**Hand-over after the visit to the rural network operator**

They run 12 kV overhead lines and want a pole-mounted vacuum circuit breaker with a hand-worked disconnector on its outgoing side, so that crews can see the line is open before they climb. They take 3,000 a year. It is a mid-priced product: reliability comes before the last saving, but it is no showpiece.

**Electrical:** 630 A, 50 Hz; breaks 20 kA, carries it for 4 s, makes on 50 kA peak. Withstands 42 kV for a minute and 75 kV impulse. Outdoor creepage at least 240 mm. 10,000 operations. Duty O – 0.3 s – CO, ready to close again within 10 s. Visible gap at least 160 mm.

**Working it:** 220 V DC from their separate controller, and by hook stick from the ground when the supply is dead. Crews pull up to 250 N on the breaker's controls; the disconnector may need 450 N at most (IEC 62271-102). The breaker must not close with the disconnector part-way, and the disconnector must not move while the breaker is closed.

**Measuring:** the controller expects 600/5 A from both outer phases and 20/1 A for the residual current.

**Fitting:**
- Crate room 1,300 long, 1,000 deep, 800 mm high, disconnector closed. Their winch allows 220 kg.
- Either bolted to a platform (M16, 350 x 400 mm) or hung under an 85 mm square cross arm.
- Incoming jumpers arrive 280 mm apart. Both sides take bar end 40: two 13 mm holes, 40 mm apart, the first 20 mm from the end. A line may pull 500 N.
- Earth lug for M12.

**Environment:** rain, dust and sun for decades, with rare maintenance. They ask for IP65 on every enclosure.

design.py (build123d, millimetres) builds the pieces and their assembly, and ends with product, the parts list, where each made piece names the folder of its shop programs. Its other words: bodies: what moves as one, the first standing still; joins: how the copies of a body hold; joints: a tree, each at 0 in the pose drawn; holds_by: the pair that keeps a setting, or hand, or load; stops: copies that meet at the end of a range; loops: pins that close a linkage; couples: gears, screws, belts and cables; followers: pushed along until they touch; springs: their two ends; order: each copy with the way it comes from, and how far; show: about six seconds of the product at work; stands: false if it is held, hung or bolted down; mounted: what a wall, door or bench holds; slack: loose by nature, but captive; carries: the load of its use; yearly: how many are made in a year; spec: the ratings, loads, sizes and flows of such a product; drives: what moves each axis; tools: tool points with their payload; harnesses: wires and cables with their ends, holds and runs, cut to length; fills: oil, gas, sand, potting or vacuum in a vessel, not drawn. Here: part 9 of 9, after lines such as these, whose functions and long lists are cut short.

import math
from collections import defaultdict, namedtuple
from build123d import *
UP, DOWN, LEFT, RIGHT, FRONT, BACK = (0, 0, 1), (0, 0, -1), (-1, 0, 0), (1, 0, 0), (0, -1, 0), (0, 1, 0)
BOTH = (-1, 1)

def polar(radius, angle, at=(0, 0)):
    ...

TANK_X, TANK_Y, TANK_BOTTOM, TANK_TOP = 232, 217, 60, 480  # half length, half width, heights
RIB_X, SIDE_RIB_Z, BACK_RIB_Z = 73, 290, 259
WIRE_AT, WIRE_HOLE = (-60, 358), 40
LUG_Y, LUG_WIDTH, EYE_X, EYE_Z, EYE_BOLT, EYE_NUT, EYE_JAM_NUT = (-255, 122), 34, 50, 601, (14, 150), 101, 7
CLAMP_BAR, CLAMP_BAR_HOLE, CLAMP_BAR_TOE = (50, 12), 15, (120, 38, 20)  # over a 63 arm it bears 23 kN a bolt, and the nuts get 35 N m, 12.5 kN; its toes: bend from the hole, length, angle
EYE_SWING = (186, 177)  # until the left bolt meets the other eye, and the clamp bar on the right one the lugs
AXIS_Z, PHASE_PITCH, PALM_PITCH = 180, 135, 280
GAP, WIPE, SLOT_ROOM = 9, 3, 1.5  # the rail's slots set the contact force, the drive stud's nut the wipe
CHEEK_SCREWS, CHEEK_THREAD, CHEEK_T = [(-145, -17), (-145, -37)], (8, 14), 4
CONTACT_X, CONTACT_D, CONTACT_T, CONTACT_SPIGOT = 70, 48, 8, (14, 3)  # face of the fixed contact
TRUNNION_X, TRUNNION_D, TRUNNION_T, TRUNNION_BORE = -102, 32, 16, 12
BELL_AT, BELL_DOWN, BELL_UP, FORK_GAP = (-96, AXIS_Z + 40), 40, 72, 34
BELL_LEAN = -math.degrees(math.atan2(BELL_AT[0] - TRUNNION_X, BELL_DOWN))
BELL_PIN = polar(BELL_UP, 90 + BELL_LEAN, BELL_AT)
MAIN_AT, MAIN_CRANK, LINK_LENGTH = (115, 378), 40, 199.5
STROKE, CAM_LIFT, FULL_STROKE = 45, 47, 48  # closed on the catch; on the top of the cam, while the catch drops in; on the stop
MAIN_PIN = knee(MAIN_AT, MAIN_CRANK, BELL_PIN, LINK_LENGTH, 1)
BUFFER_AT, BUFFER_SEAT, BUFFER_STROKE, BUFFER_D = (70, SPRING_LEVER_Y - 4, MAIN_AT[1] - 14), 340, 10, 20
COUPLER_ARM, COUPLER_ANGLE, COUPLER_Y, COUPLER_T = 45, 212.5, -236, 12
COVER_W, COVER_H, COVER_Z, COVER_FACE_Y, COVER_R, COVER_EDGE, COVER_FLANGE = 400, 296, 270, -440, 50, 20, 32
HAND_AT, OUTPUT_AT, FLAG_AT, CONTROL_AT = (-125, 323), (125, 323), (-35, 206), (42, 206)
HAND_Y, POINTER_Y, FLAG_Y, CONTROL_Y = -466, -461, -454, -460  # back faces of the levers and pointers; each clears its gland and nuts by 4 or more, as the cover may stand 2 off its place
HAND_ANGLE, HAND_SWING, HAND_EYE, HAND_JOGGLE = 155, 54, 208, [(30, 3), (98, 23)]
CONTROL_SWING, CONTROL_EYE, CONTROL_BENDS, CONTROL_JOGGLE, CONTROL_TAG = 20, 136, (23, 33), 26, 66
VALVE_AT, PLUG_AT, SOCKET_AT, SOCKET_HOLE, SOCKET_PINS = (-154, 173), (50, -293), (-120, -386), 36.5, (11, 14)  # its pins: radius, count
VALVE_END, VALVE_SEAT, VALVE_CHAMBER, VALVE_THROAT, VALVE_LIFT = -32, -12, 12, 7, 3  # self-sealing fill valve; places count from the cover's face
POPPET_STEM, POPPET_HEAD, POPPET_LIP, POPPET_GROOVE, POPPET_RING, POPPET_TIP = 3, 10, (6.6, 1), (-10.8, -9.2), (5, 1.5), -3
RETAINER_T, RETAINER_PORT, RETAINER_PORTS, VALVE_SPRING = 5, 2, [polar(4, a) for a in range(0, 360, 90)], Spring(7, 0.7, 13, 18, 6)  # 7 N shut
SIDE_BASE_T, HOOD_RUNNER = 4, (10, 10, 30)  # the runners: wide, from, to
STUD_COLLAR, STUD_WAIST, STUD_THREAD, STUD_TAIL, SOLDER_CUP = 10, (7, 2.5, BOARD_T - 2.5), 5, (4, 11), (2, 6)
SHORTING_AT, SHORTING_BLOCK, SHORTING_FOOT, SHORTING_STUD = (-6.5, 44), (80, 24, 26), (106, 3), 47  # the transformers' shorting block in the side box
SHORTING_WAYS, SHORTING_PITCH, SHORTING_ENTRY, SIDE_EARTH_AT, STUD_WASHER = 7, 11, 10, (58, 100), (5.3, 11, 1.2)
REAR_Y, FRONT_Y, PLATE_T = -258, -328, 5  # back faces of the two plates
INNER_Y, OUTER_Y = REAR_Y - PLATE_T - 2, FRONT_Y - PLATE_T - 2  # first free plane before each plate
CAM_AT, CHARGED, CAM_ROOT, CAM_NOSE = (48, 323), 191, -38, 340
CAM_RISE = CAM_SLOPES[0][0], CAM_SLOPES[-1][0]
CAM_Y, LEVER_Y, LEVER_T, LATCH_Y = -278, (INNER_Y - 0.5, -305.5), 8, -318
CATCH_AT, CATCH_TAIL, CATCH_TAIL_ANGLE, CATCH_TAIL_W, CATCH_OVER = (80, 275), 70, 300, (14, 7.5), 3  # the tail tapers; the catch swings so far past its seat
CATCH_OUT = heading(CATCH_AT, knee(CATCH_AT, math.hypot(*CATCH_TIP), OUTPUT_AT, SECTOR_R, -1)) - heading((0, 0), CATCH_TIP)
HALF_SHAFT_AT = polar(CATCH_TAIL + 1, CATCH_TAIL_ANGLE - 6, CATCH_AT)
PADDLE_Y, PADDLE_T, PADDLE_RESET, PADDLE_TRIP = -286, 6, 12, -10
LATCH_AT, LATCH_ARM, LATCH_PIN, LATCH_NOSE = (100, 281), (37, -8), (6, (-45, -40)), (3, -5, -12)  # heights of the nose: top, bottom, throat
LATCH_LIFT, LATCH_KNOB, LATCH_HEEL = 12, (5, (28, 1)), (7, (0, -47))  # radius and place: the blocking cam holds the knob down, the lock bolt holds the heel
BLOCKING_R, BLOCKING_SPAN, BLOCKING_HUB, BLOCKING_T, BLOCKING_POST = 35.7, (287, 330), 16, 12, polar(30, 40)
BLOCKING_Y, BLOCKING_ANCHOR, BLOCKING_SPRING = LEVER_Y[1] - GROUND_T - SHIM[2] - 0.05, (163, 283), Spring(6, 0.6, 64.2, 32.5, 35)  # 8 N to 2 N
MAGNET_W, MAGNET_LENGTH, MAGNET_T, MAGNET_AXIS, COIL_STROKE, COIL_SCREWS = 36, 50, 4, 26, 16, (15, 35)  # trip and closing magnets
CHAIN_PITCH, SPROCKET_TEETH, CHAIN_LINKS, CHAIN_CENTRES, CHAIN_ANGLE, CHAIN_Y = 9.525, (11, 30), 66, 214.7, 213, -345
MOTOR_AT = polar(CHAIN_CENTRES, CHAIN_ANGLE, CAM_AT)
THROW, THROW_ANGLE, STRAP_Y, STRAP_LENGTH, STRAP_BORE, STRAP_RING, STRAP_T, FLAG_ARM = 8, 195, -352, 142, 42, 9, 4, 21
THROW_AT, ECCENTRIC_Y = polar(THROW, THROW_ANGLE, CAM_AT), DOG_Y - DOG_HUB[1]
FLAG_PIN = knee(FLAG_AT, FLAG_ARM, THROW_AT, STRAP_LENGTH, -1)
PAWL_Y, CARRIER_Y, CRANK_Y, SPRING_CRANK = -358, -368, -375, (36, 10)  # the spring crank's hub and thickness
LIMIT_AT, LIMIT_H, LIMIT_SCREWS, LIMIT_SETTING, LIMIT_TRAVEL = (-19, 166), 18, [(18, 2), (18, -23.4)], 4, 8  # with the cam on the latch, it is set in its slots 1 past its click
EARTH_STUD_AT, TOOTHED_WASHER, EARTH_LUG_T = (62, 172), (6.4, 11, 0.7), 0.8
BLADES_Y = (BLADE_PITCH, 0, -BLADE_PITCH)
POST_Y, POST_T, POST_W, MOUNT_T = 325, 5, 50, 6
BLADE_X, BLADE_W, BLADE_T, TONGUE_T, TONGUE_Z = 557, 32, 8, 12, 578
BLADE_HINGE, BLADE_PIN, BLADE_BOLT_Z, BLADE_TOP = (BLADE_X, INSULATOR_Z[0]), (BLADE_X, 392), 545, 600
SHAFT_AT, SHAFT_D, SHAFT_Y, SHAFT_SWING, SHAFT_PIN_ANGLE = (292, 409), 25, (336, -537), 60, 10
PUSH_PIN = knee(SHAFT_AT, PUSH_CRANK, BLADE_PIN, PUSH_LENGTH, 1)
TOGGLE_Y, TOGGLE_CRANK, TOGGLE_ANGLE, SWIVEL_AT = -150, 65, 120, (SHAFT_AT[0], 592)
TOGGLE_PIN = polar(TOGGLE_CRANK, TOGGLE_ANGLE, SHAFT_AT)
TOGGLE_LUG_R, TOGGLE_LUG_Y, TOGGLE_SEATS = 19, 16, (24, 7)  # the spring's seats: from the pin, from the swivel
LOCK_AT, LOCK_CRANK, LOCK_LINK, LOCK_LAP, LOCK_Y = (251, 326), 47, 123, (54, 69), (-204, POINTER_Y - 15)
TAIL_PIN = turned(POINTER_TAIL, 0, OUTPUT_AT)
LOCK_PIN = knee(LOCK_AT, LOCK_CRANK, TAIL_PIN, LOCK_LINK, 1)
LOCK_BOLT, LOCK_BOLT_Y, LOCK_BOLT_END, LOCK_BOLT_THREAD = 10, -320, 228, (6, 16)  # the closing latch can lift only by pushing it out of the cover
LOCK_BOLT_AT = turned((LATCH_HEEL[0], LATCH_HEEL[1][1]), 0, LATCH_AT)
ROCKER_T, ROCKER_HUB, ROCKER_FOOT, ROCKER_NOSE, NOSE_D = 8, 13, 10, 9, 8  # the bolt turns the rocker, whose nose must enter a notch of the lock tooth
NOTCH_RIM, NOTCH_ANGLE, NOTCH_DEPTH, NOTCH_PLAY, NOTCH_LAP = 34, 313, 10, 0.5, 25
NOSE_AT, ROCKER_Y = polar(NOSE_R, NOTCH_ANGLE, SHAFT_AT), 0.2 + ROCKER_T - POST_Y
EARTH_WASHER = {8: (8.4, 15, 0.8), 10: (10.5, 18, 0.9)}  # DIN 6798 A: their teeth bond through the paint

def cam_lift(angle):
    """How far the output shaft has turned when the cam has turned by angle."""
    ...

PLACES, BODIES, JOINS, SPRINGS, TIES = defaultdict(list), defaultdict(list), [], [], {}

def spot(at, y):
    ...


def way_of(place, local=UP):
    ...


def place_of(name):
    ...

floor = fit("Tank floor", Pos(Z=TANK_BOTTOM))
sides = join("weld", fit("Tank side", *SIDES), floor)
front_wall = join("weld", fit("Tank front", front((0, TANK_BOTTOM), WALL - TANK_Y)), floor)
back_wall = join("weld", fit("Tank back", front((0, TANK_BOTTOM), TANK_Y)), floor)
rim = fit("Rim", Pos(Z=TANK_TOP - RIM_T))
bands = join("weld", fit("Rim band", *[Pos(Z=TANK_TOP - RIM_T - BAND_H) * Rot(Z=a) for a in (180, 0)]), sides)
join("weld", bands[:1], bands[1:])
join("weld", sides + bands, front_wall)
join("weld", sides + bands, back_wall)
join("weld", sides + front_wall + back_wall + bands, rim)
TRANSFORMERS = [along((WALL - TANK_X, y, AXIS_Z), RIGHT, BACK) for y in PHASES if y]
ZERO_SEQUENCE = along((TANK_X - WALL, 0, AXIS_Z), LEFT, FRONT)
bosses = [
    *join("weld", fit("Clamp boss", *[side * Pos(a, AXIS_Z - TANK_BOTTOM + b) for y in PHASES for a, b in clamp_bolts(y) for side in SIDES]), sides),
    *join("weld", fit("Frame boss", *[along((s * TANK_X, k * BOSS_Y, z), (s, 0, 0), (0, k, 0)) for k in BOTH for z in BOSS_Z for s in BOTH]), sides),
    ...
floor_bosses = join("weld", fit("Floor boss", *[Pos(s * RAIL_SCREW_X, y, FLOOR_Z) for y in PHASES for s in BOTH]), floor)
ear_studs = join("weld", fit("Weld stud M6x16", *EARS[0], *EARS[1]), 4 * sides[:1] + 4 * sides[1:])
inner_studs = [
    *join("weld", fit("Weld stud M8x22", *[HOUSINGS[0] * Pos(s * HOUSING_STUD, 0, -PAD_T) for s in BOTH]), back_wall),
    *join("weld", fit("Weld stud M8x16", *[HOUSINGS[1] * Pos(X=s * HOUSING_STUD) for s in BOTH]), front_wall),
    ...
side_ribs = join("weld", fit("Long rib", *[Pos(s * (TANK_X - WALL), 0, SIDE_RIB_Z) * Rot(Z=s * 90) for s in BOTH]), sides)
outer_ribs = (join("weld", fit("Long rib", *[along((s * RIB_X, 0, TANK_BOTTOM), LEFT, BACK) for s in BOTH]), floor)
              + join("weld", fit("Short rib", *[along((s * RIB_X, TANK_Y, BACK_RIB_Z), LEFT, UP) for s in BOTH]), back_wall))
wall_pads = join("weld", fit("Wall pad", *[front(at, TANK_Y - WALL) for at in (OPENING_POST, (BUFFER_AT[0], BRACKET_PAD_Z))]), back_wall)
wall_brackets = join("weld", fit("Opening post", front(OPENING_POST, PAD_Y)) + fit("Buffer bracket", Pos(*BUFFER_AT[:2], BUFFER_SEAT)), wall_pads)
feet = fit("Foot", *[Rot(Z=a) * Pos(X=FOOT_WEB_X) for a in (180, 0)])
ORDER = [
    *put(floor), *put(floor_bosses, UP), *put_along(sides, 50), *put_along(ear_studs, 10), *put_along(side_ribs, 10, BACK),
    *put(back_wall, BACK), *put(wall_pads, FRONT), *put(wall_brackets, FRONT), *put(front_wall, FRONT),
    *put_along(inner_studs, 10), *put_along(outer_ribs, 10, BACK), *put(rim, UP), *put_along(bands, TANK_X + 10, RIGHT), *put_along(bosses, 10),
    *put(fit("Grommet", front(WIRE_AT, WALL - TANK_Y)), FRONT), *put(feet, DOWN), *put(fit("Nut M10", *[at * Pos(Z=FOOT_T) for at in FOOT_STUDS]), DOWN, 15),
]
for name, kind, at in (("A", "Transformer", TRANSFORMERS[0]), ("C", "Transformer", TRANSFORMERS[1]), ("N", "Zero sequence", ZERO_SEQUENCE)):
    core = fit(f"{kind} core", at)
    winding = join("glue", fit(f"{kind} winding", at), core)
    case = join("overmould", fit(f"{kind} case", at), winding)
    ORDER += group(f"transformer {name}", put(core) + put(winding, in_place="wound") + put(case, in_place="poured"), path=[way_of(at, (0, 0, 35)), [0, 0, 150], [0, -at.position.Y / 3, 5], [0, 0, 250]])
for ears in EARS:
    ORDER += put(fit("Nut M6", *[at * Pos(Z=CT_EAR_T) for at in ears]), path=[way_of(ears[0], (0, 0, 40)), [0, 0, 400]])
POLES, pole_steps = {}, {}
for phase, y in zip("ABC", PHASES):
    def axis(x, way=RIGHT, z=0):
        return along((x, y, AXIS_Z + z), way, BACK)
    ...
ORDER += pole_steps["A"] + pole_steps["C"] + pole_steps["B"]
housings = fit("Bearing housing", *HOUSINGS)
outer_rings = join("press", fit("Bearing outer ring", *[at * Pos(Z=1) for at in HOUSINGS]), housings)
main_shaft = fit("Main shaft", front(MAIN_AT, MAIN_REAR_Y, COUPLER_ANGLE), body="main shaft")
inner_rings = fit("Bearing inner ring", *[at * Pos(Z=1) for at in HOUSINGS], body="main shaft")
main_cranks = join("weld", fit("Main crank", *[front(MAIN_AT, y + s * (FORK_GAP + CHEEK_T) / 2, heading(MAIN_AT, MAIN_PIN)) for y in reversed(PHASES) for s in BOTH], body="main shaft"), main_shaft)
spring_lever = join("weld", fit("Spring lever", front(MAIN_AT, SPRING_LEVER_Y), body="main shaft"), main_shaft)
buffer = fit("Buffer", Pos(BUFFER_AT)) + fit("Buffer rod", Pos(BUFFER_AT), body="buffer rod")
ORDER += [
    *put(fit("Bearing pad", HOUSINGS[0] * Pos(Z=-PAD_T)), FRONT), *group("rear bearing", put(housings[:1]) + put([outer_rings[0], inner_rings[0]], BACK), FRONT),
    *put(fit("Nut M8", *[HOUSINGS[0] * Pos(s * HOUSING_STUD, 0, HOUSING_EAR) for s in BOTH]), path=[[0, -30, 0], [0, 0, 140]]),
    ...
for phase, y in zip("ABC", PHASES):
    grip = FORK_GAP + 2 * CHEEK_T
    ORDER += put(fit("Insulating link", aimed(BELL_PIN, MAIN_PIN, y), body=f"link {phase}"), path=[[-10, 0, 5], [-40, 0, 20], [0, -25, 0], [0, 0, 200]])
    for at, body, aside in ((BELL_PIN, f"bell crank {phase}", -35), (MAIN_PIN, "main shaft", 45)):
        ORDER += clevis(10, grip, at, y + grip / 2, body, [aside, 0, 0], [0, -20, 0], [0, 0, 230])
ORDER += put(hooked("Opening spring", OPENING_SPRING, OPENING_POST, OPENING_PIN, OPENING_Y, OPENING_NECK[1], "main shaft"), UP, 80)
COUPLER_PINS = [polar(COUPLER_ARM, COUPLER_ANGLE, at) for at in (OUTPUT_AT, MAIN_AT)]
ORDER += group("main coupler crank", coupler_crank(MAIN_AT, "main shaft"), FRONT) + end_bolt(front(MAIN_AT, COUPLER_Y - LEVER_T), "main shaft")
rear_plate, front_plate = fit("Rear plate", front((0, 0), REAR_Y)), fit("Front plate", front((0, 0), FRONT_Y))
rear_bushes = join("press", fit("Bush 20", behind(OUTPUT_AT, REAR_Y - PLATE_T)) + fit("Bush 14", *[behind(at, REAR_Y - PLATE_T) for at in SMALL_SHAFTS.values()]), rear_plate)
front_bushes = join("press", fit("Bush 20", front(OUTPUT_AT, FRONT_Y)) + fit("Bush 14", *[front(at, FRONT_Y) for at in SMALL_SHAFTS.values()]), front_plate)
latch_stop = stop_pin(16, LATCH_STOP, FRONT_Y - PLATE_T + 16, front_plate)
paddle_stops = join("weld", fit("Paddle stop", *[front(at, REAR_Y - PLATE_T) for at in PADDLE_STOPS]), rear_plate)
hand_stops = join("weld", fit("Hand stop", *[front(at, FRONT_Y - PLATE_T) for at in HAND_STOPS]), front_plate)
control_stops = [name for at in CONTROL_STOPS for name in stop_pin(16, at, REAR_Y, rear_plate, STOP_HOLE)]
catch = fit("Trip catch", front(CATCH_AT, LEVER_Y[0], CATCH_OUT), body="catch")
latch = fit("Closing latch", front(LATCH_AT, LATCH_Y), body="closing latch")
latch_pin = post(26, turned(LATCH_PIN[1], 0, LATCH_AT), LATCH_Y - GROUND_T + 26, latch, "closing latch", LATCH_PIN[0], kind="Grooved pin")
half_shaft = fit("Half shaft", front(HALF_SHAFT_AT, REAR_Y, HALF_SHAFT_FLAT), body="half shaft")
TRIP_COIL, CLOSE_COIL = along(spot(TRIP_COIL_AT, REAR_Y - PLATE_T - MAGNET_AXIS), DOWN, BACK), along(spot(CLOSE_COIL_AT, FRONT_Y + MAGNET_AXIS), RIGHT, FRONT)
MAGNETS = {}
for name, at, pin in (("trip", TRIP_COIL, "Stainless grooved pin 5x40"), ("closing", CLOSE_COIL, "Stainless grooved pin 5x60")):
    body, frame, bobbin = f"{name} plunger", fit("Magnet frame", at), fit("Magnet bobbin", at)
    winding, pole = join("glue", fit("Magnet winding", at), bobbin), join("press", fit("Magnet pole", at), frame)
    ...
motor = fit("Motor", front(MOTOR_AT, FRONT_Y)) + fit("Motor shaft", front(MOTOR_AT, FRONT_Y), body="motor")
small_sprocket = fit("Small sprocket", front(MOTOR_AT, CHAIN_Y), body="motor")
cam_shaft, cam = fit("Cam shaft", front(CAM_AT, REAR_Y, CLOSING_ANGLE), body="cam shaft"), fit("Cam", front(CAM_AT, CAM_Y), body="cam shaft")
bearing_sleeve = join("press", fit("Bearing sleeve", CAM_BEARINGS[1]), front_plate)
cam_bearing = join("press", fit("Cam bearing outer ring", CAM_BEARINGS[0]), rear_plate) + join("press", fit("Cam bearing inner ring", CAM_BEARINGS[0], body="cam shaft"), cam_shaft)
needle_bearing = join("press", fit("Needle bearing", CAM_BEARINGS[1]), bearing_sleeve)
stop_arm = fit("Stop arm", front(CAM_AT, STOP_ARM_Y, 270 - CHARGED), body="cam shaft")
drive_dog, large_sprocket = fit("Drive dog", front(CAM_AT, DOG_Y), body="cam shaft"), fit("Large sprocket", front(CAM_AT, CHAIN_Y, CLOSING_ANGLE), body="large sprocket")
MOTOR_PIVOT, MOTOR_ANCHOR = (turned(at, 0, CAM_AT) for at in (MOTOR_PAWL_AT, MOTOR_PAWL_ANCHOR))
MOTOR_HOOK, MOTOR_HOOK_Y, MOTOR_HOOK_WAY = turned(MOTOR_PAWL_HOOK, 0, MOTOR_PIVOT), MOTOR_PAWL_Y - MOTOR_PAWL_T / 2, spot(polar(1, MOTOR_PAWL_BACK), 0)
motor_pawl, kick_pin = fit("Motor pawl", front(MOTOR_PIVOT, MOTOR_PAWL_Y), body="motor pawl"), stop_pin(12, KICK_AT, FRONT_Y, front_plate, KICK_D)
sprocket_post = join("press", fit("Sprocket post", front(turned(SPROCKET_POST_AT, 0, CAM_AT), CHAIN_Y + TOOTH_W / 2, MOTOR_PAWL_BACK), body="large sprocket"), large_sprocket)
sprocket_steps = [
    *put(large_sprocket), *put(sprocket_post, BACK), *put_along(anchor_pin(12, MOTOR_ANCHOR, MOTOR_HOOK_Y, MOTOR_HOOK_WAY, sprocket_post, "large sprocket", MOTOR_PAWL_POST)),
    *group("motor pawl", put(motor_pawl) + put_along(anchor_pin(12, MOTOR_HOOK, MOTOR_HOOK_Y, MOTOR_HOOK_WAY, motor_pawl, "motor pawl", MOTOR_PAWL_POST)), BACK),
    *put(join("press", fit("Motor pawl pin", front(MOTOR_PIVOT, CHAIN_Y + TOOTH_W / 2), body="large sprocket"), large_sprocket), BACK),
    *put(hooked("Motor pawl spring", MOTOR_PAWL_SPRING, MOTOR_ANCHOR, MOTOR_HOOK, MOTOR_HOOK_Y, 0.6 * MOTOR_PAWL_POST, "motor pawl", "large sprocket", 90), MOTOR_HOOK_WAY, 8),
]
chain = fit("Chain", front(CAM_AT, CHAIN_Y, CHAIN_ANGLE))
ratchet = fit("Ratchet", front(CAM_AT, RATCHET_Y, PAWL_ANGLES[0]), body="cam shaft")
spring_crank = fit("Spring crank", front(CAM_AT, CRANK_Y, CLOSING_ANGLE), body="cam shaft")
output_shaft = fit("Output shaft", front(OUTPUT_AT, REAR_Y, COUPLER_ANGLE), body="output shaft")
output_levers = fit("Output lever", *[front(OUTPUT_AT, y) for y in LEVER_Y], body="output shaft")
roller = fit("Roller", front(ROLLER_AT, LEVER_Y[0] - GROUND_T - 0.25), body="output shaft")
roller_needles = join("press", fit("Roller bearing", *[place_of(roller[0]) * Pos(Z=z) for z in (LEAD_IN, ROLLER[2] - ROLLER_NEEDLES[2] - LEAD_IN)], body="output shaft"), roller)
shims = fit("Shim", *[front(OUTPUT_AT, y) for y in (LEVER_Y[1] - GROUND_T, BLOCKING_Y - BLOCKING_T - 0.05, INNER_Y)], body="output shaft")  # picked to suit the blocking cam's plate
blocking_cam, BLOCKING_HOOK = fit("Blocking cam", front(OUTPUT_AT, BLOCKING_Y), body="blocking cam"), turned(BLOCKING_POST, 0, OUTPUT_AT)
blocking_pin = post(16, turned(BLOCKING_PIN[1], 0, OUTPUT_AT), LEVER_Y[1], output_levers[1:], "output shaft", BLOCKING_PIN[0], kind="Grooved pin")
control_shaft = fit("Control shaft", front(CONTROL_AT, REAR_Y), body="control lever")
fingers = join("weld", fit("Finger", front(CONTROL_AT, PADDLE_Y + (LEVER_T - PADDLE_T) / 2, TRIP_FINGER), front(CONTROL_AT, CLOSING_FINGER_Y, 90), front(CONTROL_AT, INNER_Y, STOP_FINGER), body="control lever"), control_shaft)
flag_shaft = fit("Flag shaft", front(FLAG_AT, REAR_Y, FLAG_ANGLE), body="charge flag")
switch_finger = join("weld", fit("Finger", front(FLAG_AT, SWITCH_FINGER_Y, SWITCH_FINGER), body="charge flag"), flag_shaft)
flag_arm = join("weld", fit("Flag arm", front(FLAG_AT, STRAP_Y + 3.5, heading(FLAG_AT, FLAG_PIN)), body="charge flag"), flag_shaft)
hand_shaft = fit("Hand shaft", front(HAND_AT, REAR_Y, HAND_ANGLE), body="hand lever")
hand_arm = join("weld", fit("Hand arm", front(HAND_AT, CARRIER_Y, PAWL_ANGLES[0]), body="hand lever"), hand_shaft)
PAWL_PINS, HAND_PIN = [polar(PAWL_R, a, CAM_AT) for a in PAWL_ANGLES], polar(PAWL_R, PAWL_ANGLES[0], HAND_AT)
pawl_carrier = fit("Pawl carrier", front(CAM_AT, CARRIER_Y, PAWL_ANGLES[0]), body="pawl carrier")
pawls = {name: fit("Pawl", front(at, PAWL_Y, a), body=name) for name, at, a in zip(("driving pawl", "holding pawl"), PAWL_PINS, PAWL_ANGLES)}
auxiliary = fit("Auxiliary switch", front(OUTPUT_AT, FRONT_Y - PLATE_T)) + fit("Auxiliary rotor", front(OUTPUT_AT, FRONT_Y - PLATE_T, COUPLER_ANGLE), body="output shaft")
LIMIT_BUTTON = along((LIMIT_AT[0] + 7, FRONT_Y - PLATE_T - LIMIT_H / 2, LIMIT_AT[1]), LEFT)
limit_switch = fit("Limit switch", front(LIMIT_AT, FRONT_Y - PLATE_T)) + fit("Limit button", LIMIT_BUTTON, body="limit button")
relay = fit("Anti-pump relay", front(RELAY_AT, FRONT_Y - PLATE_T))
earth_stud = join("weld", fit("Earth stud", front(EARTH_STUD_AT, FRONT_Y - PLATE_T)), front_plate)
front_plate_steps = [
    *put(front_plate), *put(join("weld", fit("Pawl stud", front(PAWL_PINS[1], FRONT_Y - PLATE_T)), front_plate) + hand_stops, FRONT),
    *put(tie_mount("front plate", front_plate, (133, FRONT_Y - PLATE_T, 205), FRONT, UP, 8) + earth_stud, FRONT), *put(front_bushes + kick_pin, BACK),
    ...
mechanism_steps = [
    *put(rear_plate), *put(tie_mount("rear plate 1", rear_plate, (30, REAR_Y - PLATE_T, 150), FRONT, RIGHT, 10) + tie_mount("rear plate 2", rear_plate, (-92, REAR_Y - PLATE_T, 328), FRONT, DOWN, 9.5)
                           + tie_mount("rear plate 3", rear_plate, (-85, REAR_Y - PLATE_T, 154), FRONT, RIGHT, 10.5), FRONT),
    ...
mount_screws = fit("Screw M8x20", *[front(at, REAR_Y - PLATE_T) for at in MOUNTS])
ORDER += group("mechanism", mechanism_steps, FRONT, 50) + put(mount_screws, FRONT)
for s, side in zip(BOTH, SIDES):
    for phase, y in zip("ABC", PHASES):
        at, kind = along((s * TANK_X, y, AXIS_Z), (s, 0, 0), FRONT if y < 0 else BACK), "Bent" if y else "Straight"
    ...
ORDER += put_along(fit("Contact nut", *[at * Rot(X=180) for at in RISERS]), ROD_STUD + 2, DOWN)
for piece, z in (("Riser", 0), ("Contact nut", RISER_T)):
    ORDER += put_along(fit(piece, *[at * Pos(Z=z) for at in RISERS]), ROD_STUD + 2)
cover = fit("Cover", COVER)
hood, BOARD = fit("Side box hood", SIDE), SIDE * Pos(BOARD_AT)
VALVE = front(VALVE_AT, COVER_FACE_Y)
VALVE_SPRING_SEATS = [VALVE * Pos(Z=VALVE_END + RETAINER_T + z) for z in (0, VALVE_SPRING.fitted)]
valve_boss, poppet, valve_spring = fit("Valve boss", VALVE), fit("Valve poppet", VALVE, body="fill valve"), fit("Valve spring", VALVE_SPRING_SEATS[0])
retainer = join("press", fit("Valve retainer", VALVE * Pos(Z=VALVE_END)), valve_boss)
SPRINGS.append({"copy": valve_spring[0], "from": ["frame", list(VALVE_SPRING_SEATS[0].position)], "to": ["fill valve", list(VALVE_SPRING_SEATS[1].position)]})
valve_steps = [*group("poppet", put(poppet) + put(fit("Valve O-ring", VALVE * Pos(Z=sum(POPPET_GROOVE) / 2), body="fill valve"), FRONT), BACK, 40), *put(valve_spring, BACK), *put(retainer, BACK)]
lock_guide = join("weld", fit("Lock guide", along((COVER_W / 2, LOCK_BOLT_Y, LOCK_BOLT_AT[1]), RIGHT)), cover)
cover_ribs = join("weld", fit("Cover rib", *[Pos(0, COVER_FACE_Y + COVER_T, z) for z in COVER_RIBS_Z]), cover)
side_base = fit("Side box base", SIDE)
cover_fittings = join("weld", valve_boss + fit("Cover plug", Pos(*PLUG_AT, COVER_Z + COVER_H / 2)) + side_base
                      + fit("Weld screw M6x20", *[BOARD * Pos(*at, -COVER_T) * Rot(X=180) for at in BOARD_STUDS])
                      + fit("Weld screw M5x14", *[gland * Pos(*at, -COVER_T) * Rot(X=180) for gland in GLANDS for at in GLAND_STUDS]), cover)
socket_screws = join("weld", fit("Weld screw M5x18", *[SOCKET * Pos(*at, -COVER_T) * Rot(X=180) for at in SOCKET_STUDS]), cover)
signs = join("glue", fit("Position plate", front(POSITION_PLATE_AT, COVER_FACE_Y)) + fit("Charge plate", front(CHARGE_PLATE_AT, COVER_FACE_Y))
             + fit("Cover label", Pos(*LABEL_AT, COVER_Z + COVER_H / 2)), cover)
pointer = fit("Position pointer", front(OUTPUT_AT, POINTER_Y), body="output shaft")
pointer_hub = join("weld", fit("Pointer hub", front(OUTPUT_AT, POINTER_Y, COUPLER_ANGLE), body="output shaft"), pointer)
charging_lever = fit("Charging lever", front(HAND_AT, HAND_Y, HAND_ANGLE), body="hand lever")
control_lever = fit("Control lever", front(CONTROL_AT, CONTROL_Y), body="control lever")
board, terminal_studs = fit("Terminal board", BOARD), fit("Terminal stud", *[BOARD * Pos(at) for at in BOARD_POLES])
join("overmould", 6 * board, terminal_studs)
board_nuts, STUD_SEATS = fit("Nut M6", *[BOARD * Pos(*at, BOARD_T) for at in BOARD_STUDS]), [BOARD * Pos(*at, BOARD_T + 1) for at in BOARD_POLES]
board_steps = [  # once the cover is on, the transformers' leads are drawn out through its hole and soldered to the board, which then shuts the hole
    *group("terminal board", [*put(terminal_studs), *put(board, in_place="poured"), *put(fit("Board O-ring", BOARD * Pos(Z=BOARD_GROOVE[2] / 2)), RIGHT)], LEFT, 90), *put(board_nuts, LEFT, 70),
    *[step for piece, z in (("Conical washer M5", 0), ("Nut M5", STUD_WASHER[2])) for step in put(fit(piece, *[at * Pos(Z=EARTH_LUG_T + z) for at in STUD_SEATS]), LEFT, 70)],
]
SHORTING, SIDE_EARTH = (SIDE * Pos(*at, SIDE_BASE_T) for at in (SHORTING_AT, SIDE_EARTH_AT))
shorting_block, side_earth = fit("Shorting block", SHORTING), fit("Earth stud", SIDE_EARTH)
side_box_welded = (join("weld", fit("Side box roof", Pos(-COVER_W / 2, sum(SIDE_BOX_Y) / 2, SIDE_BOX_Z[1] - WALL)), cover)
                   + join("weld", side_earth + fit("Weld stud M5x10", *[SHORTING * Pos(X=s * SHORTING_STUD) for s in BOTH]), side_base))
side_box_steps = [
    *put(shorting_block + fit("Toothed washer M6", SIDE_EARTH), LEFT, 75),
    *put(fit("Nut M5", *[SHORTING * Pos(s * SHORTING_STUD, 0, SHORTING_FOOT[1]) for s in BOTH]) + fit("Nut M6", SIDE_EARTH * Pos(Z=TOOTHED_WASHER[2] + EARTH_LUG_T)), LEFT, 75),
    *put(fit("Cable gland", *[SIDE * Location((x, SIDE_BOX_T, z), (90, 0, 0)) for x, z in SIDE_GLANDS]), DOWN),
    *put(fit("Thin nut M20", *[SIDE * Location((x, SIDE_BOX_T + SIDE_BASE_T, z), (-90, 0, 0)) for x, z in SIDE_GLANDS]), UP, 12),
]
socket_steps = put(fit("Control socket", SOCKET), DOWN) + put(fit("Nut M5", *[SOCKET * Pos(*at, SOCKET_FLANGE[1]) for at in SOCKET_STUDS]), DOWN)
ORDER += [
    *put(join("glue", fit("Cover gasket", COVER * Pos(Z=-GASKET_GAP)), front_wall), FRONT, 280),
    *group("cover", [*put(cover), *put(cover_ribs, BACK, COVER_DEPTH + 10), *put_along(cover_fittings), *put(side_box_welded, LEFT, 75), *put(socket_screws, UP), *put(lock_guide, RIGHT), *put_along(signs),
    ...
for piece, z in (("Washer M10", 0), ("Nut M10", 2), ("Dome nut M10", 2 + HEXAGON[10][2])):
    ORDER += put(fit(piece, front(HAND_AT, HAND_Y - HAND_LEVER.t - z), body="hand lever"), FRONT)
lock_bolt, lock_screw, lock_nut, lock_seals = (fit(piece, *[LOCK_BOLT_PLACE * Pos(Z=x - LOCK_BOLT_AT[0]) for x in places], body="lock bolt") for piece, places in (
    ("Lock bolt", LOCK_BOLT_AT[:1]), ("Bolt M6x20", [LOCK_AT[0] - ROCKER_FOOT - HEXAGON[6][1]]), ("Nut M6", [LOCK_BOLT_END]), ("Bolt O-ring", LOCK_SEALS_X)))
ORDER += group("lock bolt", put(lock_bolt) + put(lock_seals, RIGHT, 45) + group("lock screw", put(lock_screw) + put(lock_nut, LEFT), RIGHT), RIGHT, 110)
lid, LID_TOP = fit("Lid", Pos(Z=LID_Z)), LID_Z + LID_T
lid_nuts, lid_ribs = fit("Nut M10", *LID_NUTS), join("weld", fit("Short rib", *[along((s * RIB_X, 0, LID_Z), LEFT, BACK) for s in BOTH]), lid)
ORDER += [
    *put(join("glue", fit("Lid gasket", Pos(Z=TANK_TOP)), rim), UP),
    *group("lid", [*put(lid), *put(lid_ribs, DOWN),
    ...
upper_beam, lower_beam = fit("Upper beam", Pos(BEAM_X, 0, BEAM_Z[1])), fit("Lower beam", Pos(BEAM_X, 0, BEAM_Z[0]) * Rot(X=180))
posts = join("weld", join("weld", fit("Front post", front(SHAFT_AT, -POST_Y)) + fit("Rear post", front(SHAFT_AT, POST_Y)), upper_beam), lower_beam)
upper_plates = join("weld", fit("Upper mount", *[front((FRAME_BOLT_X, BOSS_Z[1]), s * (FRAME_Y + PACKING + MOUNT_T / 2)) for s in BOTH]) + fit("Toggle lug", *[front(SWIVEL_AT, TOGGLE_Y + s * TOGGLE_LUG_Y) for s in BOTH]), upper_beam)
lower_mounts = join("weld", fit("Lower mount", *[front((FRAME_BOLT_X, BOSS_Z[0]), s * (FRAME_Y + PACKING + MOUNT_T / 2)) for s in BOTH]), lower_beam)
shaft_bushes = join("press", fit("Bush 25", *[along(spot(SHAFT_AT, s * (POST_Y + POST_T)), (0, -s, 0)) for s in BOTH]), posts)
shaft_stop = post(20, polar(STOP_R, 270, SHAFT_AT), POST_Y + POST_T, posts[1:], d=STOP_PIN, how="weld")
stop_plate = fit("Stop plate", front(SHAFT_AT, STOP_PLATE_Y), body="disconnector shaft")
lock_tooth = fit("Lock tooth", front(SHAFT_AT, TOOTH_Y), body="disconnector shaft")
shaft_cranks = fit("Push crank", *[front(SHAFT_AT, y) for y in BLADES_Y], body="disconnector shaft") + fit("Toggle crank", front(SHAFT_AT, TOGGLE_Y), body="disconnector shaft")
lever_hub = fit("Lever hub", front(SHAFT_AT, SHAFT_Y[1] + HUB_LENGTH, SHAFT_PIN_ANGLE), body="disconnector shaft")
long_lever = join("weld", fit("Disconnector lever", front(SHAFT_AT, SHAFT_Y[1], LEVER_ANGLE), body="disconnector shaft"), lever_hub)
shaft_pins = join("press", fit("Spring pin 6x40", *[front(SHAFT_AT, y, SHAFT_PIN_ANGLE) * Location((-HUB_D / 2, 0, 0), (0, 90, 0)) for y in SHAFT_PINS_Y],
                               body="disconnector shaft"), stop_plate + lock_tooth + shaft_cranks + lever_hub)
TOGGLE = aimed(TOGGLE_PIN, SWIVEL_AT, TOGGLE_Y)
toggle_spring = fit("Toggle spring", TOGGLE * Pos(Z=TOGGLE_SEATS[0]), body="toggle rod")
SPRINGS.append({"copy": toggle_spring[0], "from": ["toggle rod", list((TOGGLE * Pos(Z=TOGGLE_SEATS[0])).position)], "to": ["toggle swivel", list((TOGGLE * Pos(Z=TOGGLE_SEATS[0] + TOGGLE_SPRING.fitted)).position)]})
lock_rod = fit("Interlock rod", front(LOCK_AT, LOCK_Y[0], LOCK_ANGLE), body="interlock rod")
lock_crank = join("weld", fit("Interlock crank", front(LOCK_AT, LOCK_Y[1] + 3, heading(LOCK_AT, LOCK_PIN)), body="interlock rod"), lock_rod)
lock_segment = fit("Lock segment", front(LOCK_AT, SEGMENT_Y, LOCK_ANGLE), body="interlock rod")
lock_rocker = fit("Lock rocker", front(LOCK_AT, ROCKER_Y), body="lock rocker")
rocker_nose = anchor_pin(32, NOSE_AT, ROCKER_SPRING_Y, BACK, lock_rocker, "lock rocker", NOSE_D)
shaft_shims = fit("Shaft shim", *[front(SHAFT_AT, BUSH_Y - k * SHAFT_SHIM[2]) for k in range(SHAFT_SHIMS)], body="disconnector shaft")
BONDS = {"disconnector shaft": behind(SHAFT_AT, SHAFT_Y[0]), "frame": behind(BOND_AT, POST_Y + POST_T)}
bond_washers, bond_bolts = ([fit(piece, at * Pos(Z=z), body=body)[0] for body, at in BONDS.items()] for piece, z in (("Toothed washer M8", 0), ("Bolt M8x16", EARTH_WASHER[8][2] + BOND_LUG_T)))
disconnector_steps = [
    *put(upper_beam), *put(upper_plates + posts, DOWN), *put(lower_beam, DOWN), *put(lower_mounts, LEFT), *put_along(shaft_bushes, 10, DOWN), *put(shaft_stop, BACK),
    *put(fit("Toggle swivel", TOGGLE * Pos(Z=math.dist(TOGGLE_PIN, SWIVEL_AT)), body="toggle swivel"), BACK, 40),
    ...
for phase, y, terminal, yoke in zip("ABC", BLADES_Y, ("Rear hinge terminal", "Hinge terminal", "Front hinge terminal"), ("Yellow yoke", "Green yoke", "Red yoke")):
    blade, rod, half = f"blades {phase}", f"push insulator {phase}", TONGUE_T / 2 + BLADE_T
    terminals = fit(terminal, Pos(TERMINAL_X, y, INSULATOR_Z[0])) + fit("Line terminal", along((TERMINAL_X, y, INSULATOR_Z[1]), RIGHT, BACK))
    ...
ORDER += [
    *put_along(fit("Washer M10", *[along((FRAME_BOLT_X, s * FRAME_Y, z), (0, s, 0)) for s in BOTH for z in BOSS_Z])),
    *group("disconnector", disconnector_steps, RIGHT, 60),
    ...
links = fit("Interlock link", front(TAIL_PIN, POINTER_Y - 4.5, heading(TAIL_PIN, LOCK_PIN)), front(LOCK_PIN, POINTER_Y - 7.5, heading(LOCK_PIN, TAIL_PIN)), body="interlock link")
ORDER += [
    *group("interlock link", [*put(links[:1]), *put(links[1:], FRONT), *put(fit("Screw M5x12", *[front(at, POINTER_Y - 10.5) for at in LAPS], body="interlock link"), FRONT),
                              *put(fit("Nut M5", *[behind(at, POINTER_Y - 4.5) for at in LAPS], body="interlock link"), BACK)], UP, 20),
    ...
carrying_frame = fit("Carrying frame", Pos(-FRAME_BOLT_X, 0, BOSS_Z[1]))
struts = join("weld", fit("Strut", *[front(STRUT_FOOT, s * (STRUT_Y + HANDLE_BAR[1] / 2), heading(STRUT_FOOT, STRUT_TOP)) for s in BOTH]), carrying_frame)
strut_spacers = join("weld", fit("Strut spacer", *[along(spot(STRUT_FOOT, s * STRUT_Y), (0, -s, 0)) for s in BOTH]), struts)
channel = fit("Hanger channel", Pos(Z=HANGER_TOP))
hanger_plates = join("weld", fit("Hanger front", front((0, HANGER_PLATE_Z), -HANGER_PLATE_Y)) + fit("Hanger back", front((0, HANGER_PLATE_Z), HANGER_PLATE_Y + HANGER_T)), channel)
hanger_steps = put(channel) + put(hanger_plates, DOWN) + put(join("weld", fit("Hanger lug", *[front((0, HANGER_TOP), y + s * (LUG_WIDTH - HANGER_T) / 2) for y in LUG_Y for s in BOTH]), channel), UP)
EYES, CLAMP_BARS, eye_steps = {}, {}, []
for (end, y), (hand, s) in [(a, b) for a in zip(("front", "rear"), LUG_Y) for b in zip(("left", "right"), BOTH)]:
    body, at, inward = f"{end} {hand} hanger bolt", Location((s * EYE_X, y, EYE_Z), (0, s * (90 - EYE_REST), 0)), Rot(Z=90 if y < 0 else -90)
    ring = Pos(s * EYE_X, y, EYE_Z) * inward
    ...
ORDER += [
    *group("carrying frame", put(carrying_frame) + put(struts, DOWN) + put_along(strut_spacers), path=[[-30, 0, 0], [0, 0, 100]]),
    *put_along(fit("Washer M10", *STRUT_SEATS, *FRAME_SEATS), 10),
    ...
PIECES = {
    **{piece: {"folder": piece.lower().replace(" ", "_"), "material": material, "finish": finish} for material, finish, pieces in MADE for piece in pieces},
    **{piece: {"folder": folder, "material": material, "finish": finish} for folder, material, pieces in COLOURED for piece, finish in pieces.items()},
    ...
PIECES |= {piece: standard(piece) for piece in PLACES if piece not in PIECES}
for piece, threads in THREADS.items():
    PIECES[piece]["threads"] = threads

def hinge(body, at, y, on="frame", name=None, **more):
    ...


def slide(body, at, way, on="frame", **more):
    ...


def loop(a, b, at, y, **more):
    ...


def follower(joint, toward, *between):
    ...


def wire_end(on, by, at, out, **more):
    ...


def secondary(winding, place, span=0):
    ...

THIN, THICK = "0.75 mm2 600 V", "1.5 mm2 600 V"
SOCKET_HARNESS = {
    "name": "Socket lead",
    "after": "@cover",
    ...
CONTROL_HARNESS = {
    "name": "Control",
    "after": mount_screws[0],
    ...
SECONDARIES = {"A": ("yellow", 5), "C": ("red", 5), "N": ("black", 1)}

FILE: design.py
TRANSFORMER_HARNESS = {
    "name": "Transformers",
    "after": mount_screws[0],
    "ends": {
        "A": secondary("Transformer winding-1", TRANSFORMERS[0]),
        "C": secondary("Transformer winding-2", TRANSFORMERS[1]),
        "N": secondary("Zero sequence winding-1", ZERO_SEQUENCE, 2 * PHASE_PITCH),
        **{f"stud {k + 1}": wire_end(stud, "solder", (place_of(stud) * Pos(Z=-STUD_TAIL[1])).position, RIGHT) for k, stud in enumerate(terminal_studs)},
    },
    "holds": {
        "C branch": {"at": [-212, -165, 340], "along": FRONT},
        "N branch": {"at": [-92, -190, 358], "along": RIGHT},
        "fan": {"at": [-150, -306, 295], "along": LEFT},
        **{name: TIES[name] for name in ("left 1", "left 2", "right 1", "right 2", "front 1", "front 2", "front 3", "front 4", "rear plate 2")},
    },
    "runs": [
        ["A", 150, [-190, 130, SIDE_RIB_Z], "left 1", 145, "left 2", 105, "C branch", 85, "front 1", 63, "N branch", 150, spot(WIRE_AT, -203), spot(WIRE_AT, -228), spot(WIRE_AT, -262), "rear plate 2"],
        {"via": ["rear plate 2", 200, [-92, -274, 285], [-80, -285, 255], [-70, -310, 272], [-105, -308, 295], "fan"], "cover": "braid"},  # its slack lets the board stand 110 out of its hole
        *[["fan", 55, f"stud {k + 1}"] for k in range(len(terminal_studs))],
        ["C", 140, [-190, -125, SIDE_RIB_Z], "C branch"],
        ["N", 145, [190, -8, SIDE_RIB_Z], "right 1", 140, "right 2", 120, "front 2", 145, "front 3", 110, "front 4", 110, [-130, -200, 390], "N branch"],
    ],
    "wires": [[f"{name} S{s}", f"{name}.{s}", f"stud {2 * k + s}.1", f"{THICK} {colour}", amps] for k, (name, (colour, amps)) in enumerate(SECONDARIES.items()) for s in (1, 2)],
}
BLOCK_WIRES = [  # from left to right on the shorting block: stud, the way of its lug, length, and where the wire is led, from the middle of the board
    (3, 180, 105, [(-45, 0), (-43, -40)]), (4, 265, 55, []), (5, 270, 40, []), (6, 270, 40, []), (1, 275, 55, []), (2, 0, 105, [(45, 0), (43, -40)])]


def block_wire(way, net, wire, lug, *run):
    entry = SHORTING * Pos((way - SHORTING_WAYS // 2) * SHORTING_PITCH, SHORTING_BLOCK[1] / 2, SHORTING_ENTRY)
    return {"name": f"Side box {net}", "after": board_nuts[0], "ends": {"lug": lug, "block": wire_end(shorting_block[0], "screw", entry.position, UP, row=FRONT)},
            "runs": [["lug", *run, "block"]], "wires": [[net, "lug.1", f"block.{way + 1}", *wire]]}


SIDE_BOX_HARNESSES = [block_wire(len(BLOCK_WIRES), "PE", ["2.5 mm2 600 V green-yellow", 0], wire_end(side_earth[0], "ring M6", (SIDE_EARTH * Pos(Z=TOOTHED_WASHER[2])).position, DOWN, row=LEFT), 52)]
for way, (stud, angle, length, points) in enumerate(BLOCK_WIRES):
    net, _, _, *wire = TRANSFORMER_HARNESS["wires"][stud - 1]
    lug = wire_end(terminal_studs[stud - 1], "ring M5", STUD_SEATS[stud - 1].position, way_of(BOARD, (*polar(1, angle), 0)), row=LEFT)
    SIDE_BOX_HARNESSES.append(block_wire(way, net, wire, lug, length, *[list((BOARD * Pos(*at, SIDE_BASE_T + SHORTING_ENTRY)).position) for at in points]))
BOND_HARNESS = {
    "name": "Shaft earth",
    "after": bond_bolts[0],
    "ends": {end: wire_end(bolt, "ring M8", (at * Pos(Z=EARTH_WASHER[8][2])).position, way, row=BACK)
             for end, bolt, at, way in zip(("shaft", "post"), bond_bolts, BONDS.values(), (spot(polar(1, 210), 0), LEFT))},
    "runs": [["shaft", 295, spot((188, 470), SHAFT_Y[0] + 5), "post"]],
    "wires": [["PE", "shaft.1", "post.1", "25 mm2 flex green-yellow", 0]],
}

product = {
    "name": "Outdoor pole-mounted vacuum circuit breaker 12 kV 630 A with disconnector",
    "yearly": 3000,
    "pieces": PIECES,
    "bodies": dict(BODIES),
    "joins": JOINS,
    "joints": [
        hinge("cam shaft", CAM_AT, CAM_Y, after={"control lever": -CONTROL_SWING, "breaker": -CAM_LIFT}),  # forward only, one turn for each closing, after which it swings on by some 60 degrees

        hinge("motor", MOTOR_AT, FRONT_Y),
        hinge("hand lever", HAND_AT, FRONT_Y, range=[0, HAND_SWING]),
        hinge("hand link", HAND_PIN, CARRIER_Y - 9, "hand lever"),
        hinge("pawl carrier", CAM_AT, CARRIER_Y - 3),
        hinge("driving pawl", PAWL_PINS[0], PAWL_Y - 4, "pawl carrier", range=[-25, 3]),
        hinge("holding pawl", PAWL_PINS[1], PAWL_Y - 4, range=[-25, 3]),
        hinge("large sprocket", CAM_AT, CHAIN_Y, "cam shaft"),  # it freewheels: it stays behind when the spring or the hand lever turns the cam shaft
        hinge("motor pawl", MOTOR_PIVOT, MOTOR_HOOK_Y, "large sprocket", range=[-22, 0]),
        hinge("strap", THROW_AT, STRAP_Y - 2, "cam shaft"),
        hinge("charge flag", FLAG_AT, FRONT_Y),
        slide("limit button", LIMIT_BUTTON.position, RIGHT, range=[0, LIMIT_TRAVEL]),
        hinge("control lever", CONTROL_AT, FRONT_Y, range=[-CONTROL_SWING, CONTROL_SWING]),
        slide("closing plunger", CLOSE_COIL.position, RIGHT, range=[0, COIL_STROKE]),
        slide("trip plunger", TRIP_COIL.position, DOWN, range=[0, COIL_STROKE]),
        hinge("closing latch", LATCH_AT, LATCH_Y - 4, range=[0, LATCH_LIFT]),
        slide("lock bolt", (COVER_W / 2, LOCK_BOLT_Y, LOCK_BOLT_AT[1]), RIGHT, range=[0, NOTCH_DEPTH]),
        hinge("lock rocker", LOCK_AT, ROCKER_Y - ROCKER_T / 2, range=[0, 6.5]),
        hinge("output shaft", OUTPUT_AT, FRONT_Y, name="breaker", range=[-FULL_STROKE, 0], after={"trip plunger": COIL_STROKE},
              holds_by=catch + output_levers[:1]),
        hinge("blocking cam", OUTPUT_AT, BLOCKING_Y - BLOCKING_T / 2, "output shaft", range=[0, FULL_STROKE]),
        hinge("catch", CATCH_AT, INNER_Y - 4, range=[0, CATCH_OVER - CATCH_OUT]),
        hinge("half shaft", HALF_SHAFT_AT, FRONT_Y, range=[PADDLE_TRIP, PADDLE_RESET]),
        hinge("coupler", COUPLER_PINS[0], COUPLER_Y - 15, "output shaft"),
        hinge("main shaft", MAIN_AT, -TANK_Y - 7),
        slide("buffer rod", BUFFER_AT, UP, range=[0, BUFFER_STROKE]),
        *[joint for phase, pole in POLES.items() for joint in (
            hinge(f"link {phase}", MAIN_PIN, pole["y"], "main shaft"),
            hinge(f"bell crank {phase}", BELL_AT, pole["y"]),
            slide(f"trunnion {phase}", (TRUNNION_X, pole["y"], AXIS_Z), RIGHT, range=[-SLOT_ROOM, GAP + WIPE + SLOT_ROOM]),
            slide(f"contact {phase}", (TRUNNION_X, pole["y"], AXIS_Z), RIGHT, f"trunnion {phase}", range=[-WIPE - 2, 0]))],
        slide("fill valve", VALVE_SPRING_SEATS[0].position, BACK, range=[0, VALVE_LIFT]),
        hinge("interlock link", TAIL_PIN, POINTER_Y - 6, "output shaft"),
        hinge("interlock rod", LOCK_AT, -POST_Y),
        hinge("disconnector shaft", SHAFT_AT, -POST_Y, name="disconnector", range=[-SHAFT_SWING, 0]),
        *[joint for phase, y in zip("ABC", BLADES_Y) for joint in (hinge(f"push insulator {phase}", PUSH_PIN, y, "disconnector shaft"), hinge(f"blades {phase}", BLADE_HINGE, y))],
        hinge("toggle rod", TOGGLE_PIN, TOGGLE_Y, "disconnector shaft"),
        slide("toggle swivel", spot(SWIVEL_AT, TOGGLE_Y), way_of(TOGGLE), "toggle rod", range=[-14, 0]),
        *[{"name": body, "type": "hinge", "on": "frame", "moves": body, "at": [eye["side"] * EYE_X, eye["y"], EYE_Z], "axis": [0, -eye["side"], 0], "range": [0, EYE_SWING[eye["side"] > 0]], "holds_by": "hand"}
          for body, eye in EYES.items()],
        *[{"name": f"{end} clamp bar", "type": "hinge", "on": bolt, "moves": f"{end} clamp bar", "at": list((at * Pos(Z=CLAMP_BAR[1] / 2)).position), "axis": way_of(at), "slack": True}
          for end, (bolt, at) in zip(("front", "rear"), CLAMP_BARS.items())],
    ],
    "stops": [
        *[{"joint": "hand lever", "at": at, "between": [hand_arm[0], stop]} for at, stop in zip((0, HAND_SWING), hand_stops)],
        *[{"joint": "control lever", "at": s * CONTROL_SWING, "between": [fingers[2], stop]} for s, stop in zip(BOTH, control_stops)],
        *[{"joint": "disconnector", "at": at, "between": stop_plate + shaft_stop} for at in (-SHAFT_SWING, 0)],
        *[{"joint": "half shaft", "at": at, "between": [*half_shaft, stop]} for at, stop in zip((PADDLE_RESET, PADDLE_TRIP), paddle_stops)],
        {"joint": "breaker", "at": 0, "between": roller + cam},
        {"joint": "breaker", "at": -FULL_STROKE, "between": [*roller, "Pillar-2"]},
        *[{"joint": "fill valve", "at": at, "between": poppet + stop} for at, stop in ((0, valve_boss), (VALVE_LIFT, retainer))],
        {"joint": "closing latch", "at": 0, "between": latch + latch_stop},
        *[{"joint": f"{name} plunger", "at": at, "between": [magnet[part], magnet[stop]]}
          for name, magnet in MAGNETS.items() for at, part, stop in ((0, "striker", "pole"), (COIL_STROKE, "plunger", "guide"))],
        *[{"joint": f"contact {phase}", "at": 0, "between": [pole["nut"], pole["trunnion"]]} for phase, pole in POLES.items()],
        *[{"joint": body, "at": 0, "between": eye["bolt"] + channel} for body, eye in EYES.items()],
    ],
    "loops": [
        loop("hand link", "pawl carrier", PAWL_PINS[0], CARRIER_Y - 9),
        loop("strap", "charge flag", FLAG_PIN, STRAP_Y - 2),
        loop("coupler", "main shaft", COUPLER_PINS[1], COUPLER_Y - 15),
        *[pin for phase, pole in POLES.items() for pin in (
            loop(f"link {phase}", f"bell crank {phase}", BELL_PIN, pole["y"]),
            loop(f"bell crank {phase}", f"trunnion {phase}", (TRUNNION_X, AXIS_Z), pole["y"] + (FORK_GAP + CHEEK_T) / 2, type="slot", along=spot(polar(1, 90 + BELL_LEAN), 0)))],
        loop("interlock link", "interlock rod", LOCK_PIN, LOCK_Y[1] + 1.5),
        *[loop(f"push insulator {phase}", f"blades {phase}", BLADE_PIN, y) for phase, y in zip("ABC", BLADES_Y)],
        loop("toggle swivel", "frame", SWIVEL_AT, TOGGLE_Y + TOGGLE_LUG_Y),
    ],
    "couples": [{"follows": "motor", "drive": "cam shaft", "between": small_sprocket + large_sprocket, "belt": chain[0]}],  # only while the motor charges; else the drive dog runs on ahead of the motor pawl
    "followers": [
        follower("catch", 1, *catch, output_levers[0]),
        follower("half shaft", 1, *half_shaft, fingers[0], MAGNETS["trip"]["striker"], *catch),
        follower("closing latch", -1, *latch_pin, fingers[1], MAGNETS["closing"]["striker"]),
        follower("lock bolt", -1, *lock_bolt, *latch),
        follower("lock rocker", -1, *lock_rocker, *lock_screw),
        follower("blocking cam", -1, *blocking_cam, *blocking_pin, *latch),
        *[follower(name, 1, *pawl, *ratchet) for name, pawl in pawls.items()],
        follower("motor pawl", 1, *motor_pawl, *drive_dog, *kick_pin),
        follower("limit button", -1, limit_switch[1], *switch_finger),
        follower("buffer rod", 1, buffer[1], *spring_lever),
        *[follower(f"contact {phase}", 1, *pole["contacts"]) for phase, pole in POLES.items()],
    ],
    "springs": SPRINGS,
    "drives": [
        {"joint": "cam shaft", "by": motor, "rated": 38, "peak": 70, "speed": 44, "brake": False},  # 15 N m x 30 / 11 x 0.93; the spring asks 31
        # 8,250 ampere-turns on a plunger of 18: 95 N where it meets the paddle, and 47 N there at 70% of the voltage; tripping takes 35 N
        *[{"joint": f"{name} plunger", "by": [magnet["winding"], magnet["plunger"]], "rated": 55, "peak": 190, "speed": 500, "brake": False} for name, magnet in MAGNETS.items()],
    ],
    "tools": [
        {"on": POLES["B"]["contacts"][0], "at": [CONTACT_X - GAP, 0, AXIS_Z], "payload_kg": 0},
        {"on": "Blade-3", "at": [BLADE_X, -TONGUE_T / 2, TONGUE_Z], "payload_kg": 0},
    ],
    "stands": False,
    "mounted": feet,
    "carries": [{"on": [terminal], "newtons": 500, "way": way} for terminal, way in (("Straight conductor-1", LEFT), ("Line terminal-2", RIGHT))],  # the rated pull of the line
    "fills": [{"in": floor[0], "of": "SF6 gas", "litres": 80}, *[{"in": f"Envelope-{k}", "of": "vacuum", "litres": 0.3} for k in (1, 2, 3)]],
    "harnesses": [CONTROL_HARNESS, SOCKET_HARNESS, TRANSFORMER_HARNESS, *SIDE_BOX_HARNESSES, BOND_HARNESS],
    "order": ORDER,
    "show": [
        {"move": {"hand lever": HAND_SWING, "cam shaft": HAND_SWING}, "seconds": 0.6},  # one stroke by hand
        {"move": {"hand lever": 0}, "seconds": 0.4},
        {"move": {"cam shaft": CHARGED}, "seconds": 0.8, "steady": True},  # the motor does the rest
        {"move": {"control lever": -CONTROL_SWING, "closing plunger": COIL_STROKE}, "seconds": 0.3},  # close
        *[{"move": {"cam shaft": a, "breaker": -round(cam_lift(a + 3), 1)}, "seconds": 0.05, "steady": True} for a in range(CAM_RISE[0], CAM_RISE[1] + 10, 10)],  # the cam lifts the roller, in 35 ms
        {"move": {"cam shaft": 360}, "seconds": 0.15, "steady": True},
        {"move": {"breaker": -STROKE, "control lever": 0, "closing plunger": 0}, "seconds": 0.4},  # it settles on the catch
        {"move": {"control lever": CONTROL_SWING, "trip plunger": COIL_STROKE}, "seconds": 0.4},  # trip
        {"move": {"breaker": 0}, "seconds": 0.3},
        {"move": {"control lever": 0, "trip plunger": 0}, "seconds": 0.3},
        {"move": {"disconnector": -SHAFT_SWING}, "seconds": 1.2},
        {"move": {"disconnector": 0}, "seconds": 1.2},
    ],
    "spec": {
        "volts": 12000, "amps": 630, "hz": 50, "ka": 20, "bil_kv": 75, "watts_lost": 180, "cooling": "natural",
        "ip": "IP65",  # tank and cover, which are gas-tight; the side box is rainproof, and drains at its floor
        "grams": 172000,
        "size": [1160, 890, 689],
        "flows": [{"of": "SF6", "bar": 0.5, "in": spot(VALVE_AT, COVER_FACE_Y - POPPET_TIP - 0.5), "out": list((VALVE * Pos(*RETAINER_PORTS[0], VALVE_END + 1)).position),
                   "open": {"fill valve": VALVE_LIFT}, "shut": {"fill valve": 0}}],  # the pressure is that of the hose; the tank is filled to atmospheric pressure
        "loads": [{"joint": joint, "newtons": pull} for joint, pull in (("hand lever", 250), ("control lever", 250), ("disconnector", 450))],  # the pull of the hook stick; IEC 62271-102 allows a peak of 450 N over 15 degrees
        "mates": [["Straight conductor-1", "bar end 40"], ["Bent conductor-1", "bar end 40"], ["Line terminal-2", "bar end 40"],
                  ["Side box base-1", "gland hole M20", list(place_of("Cable gland-1").position), DOWN]],
        "work": [{"drive": "breaker", "by": "spring", "out": "trunnion B", "travel": GAP + WIPE}, {"drive": "disconnector", "by": "arm", "out": "blades B", "travel": 60}],
    },
}
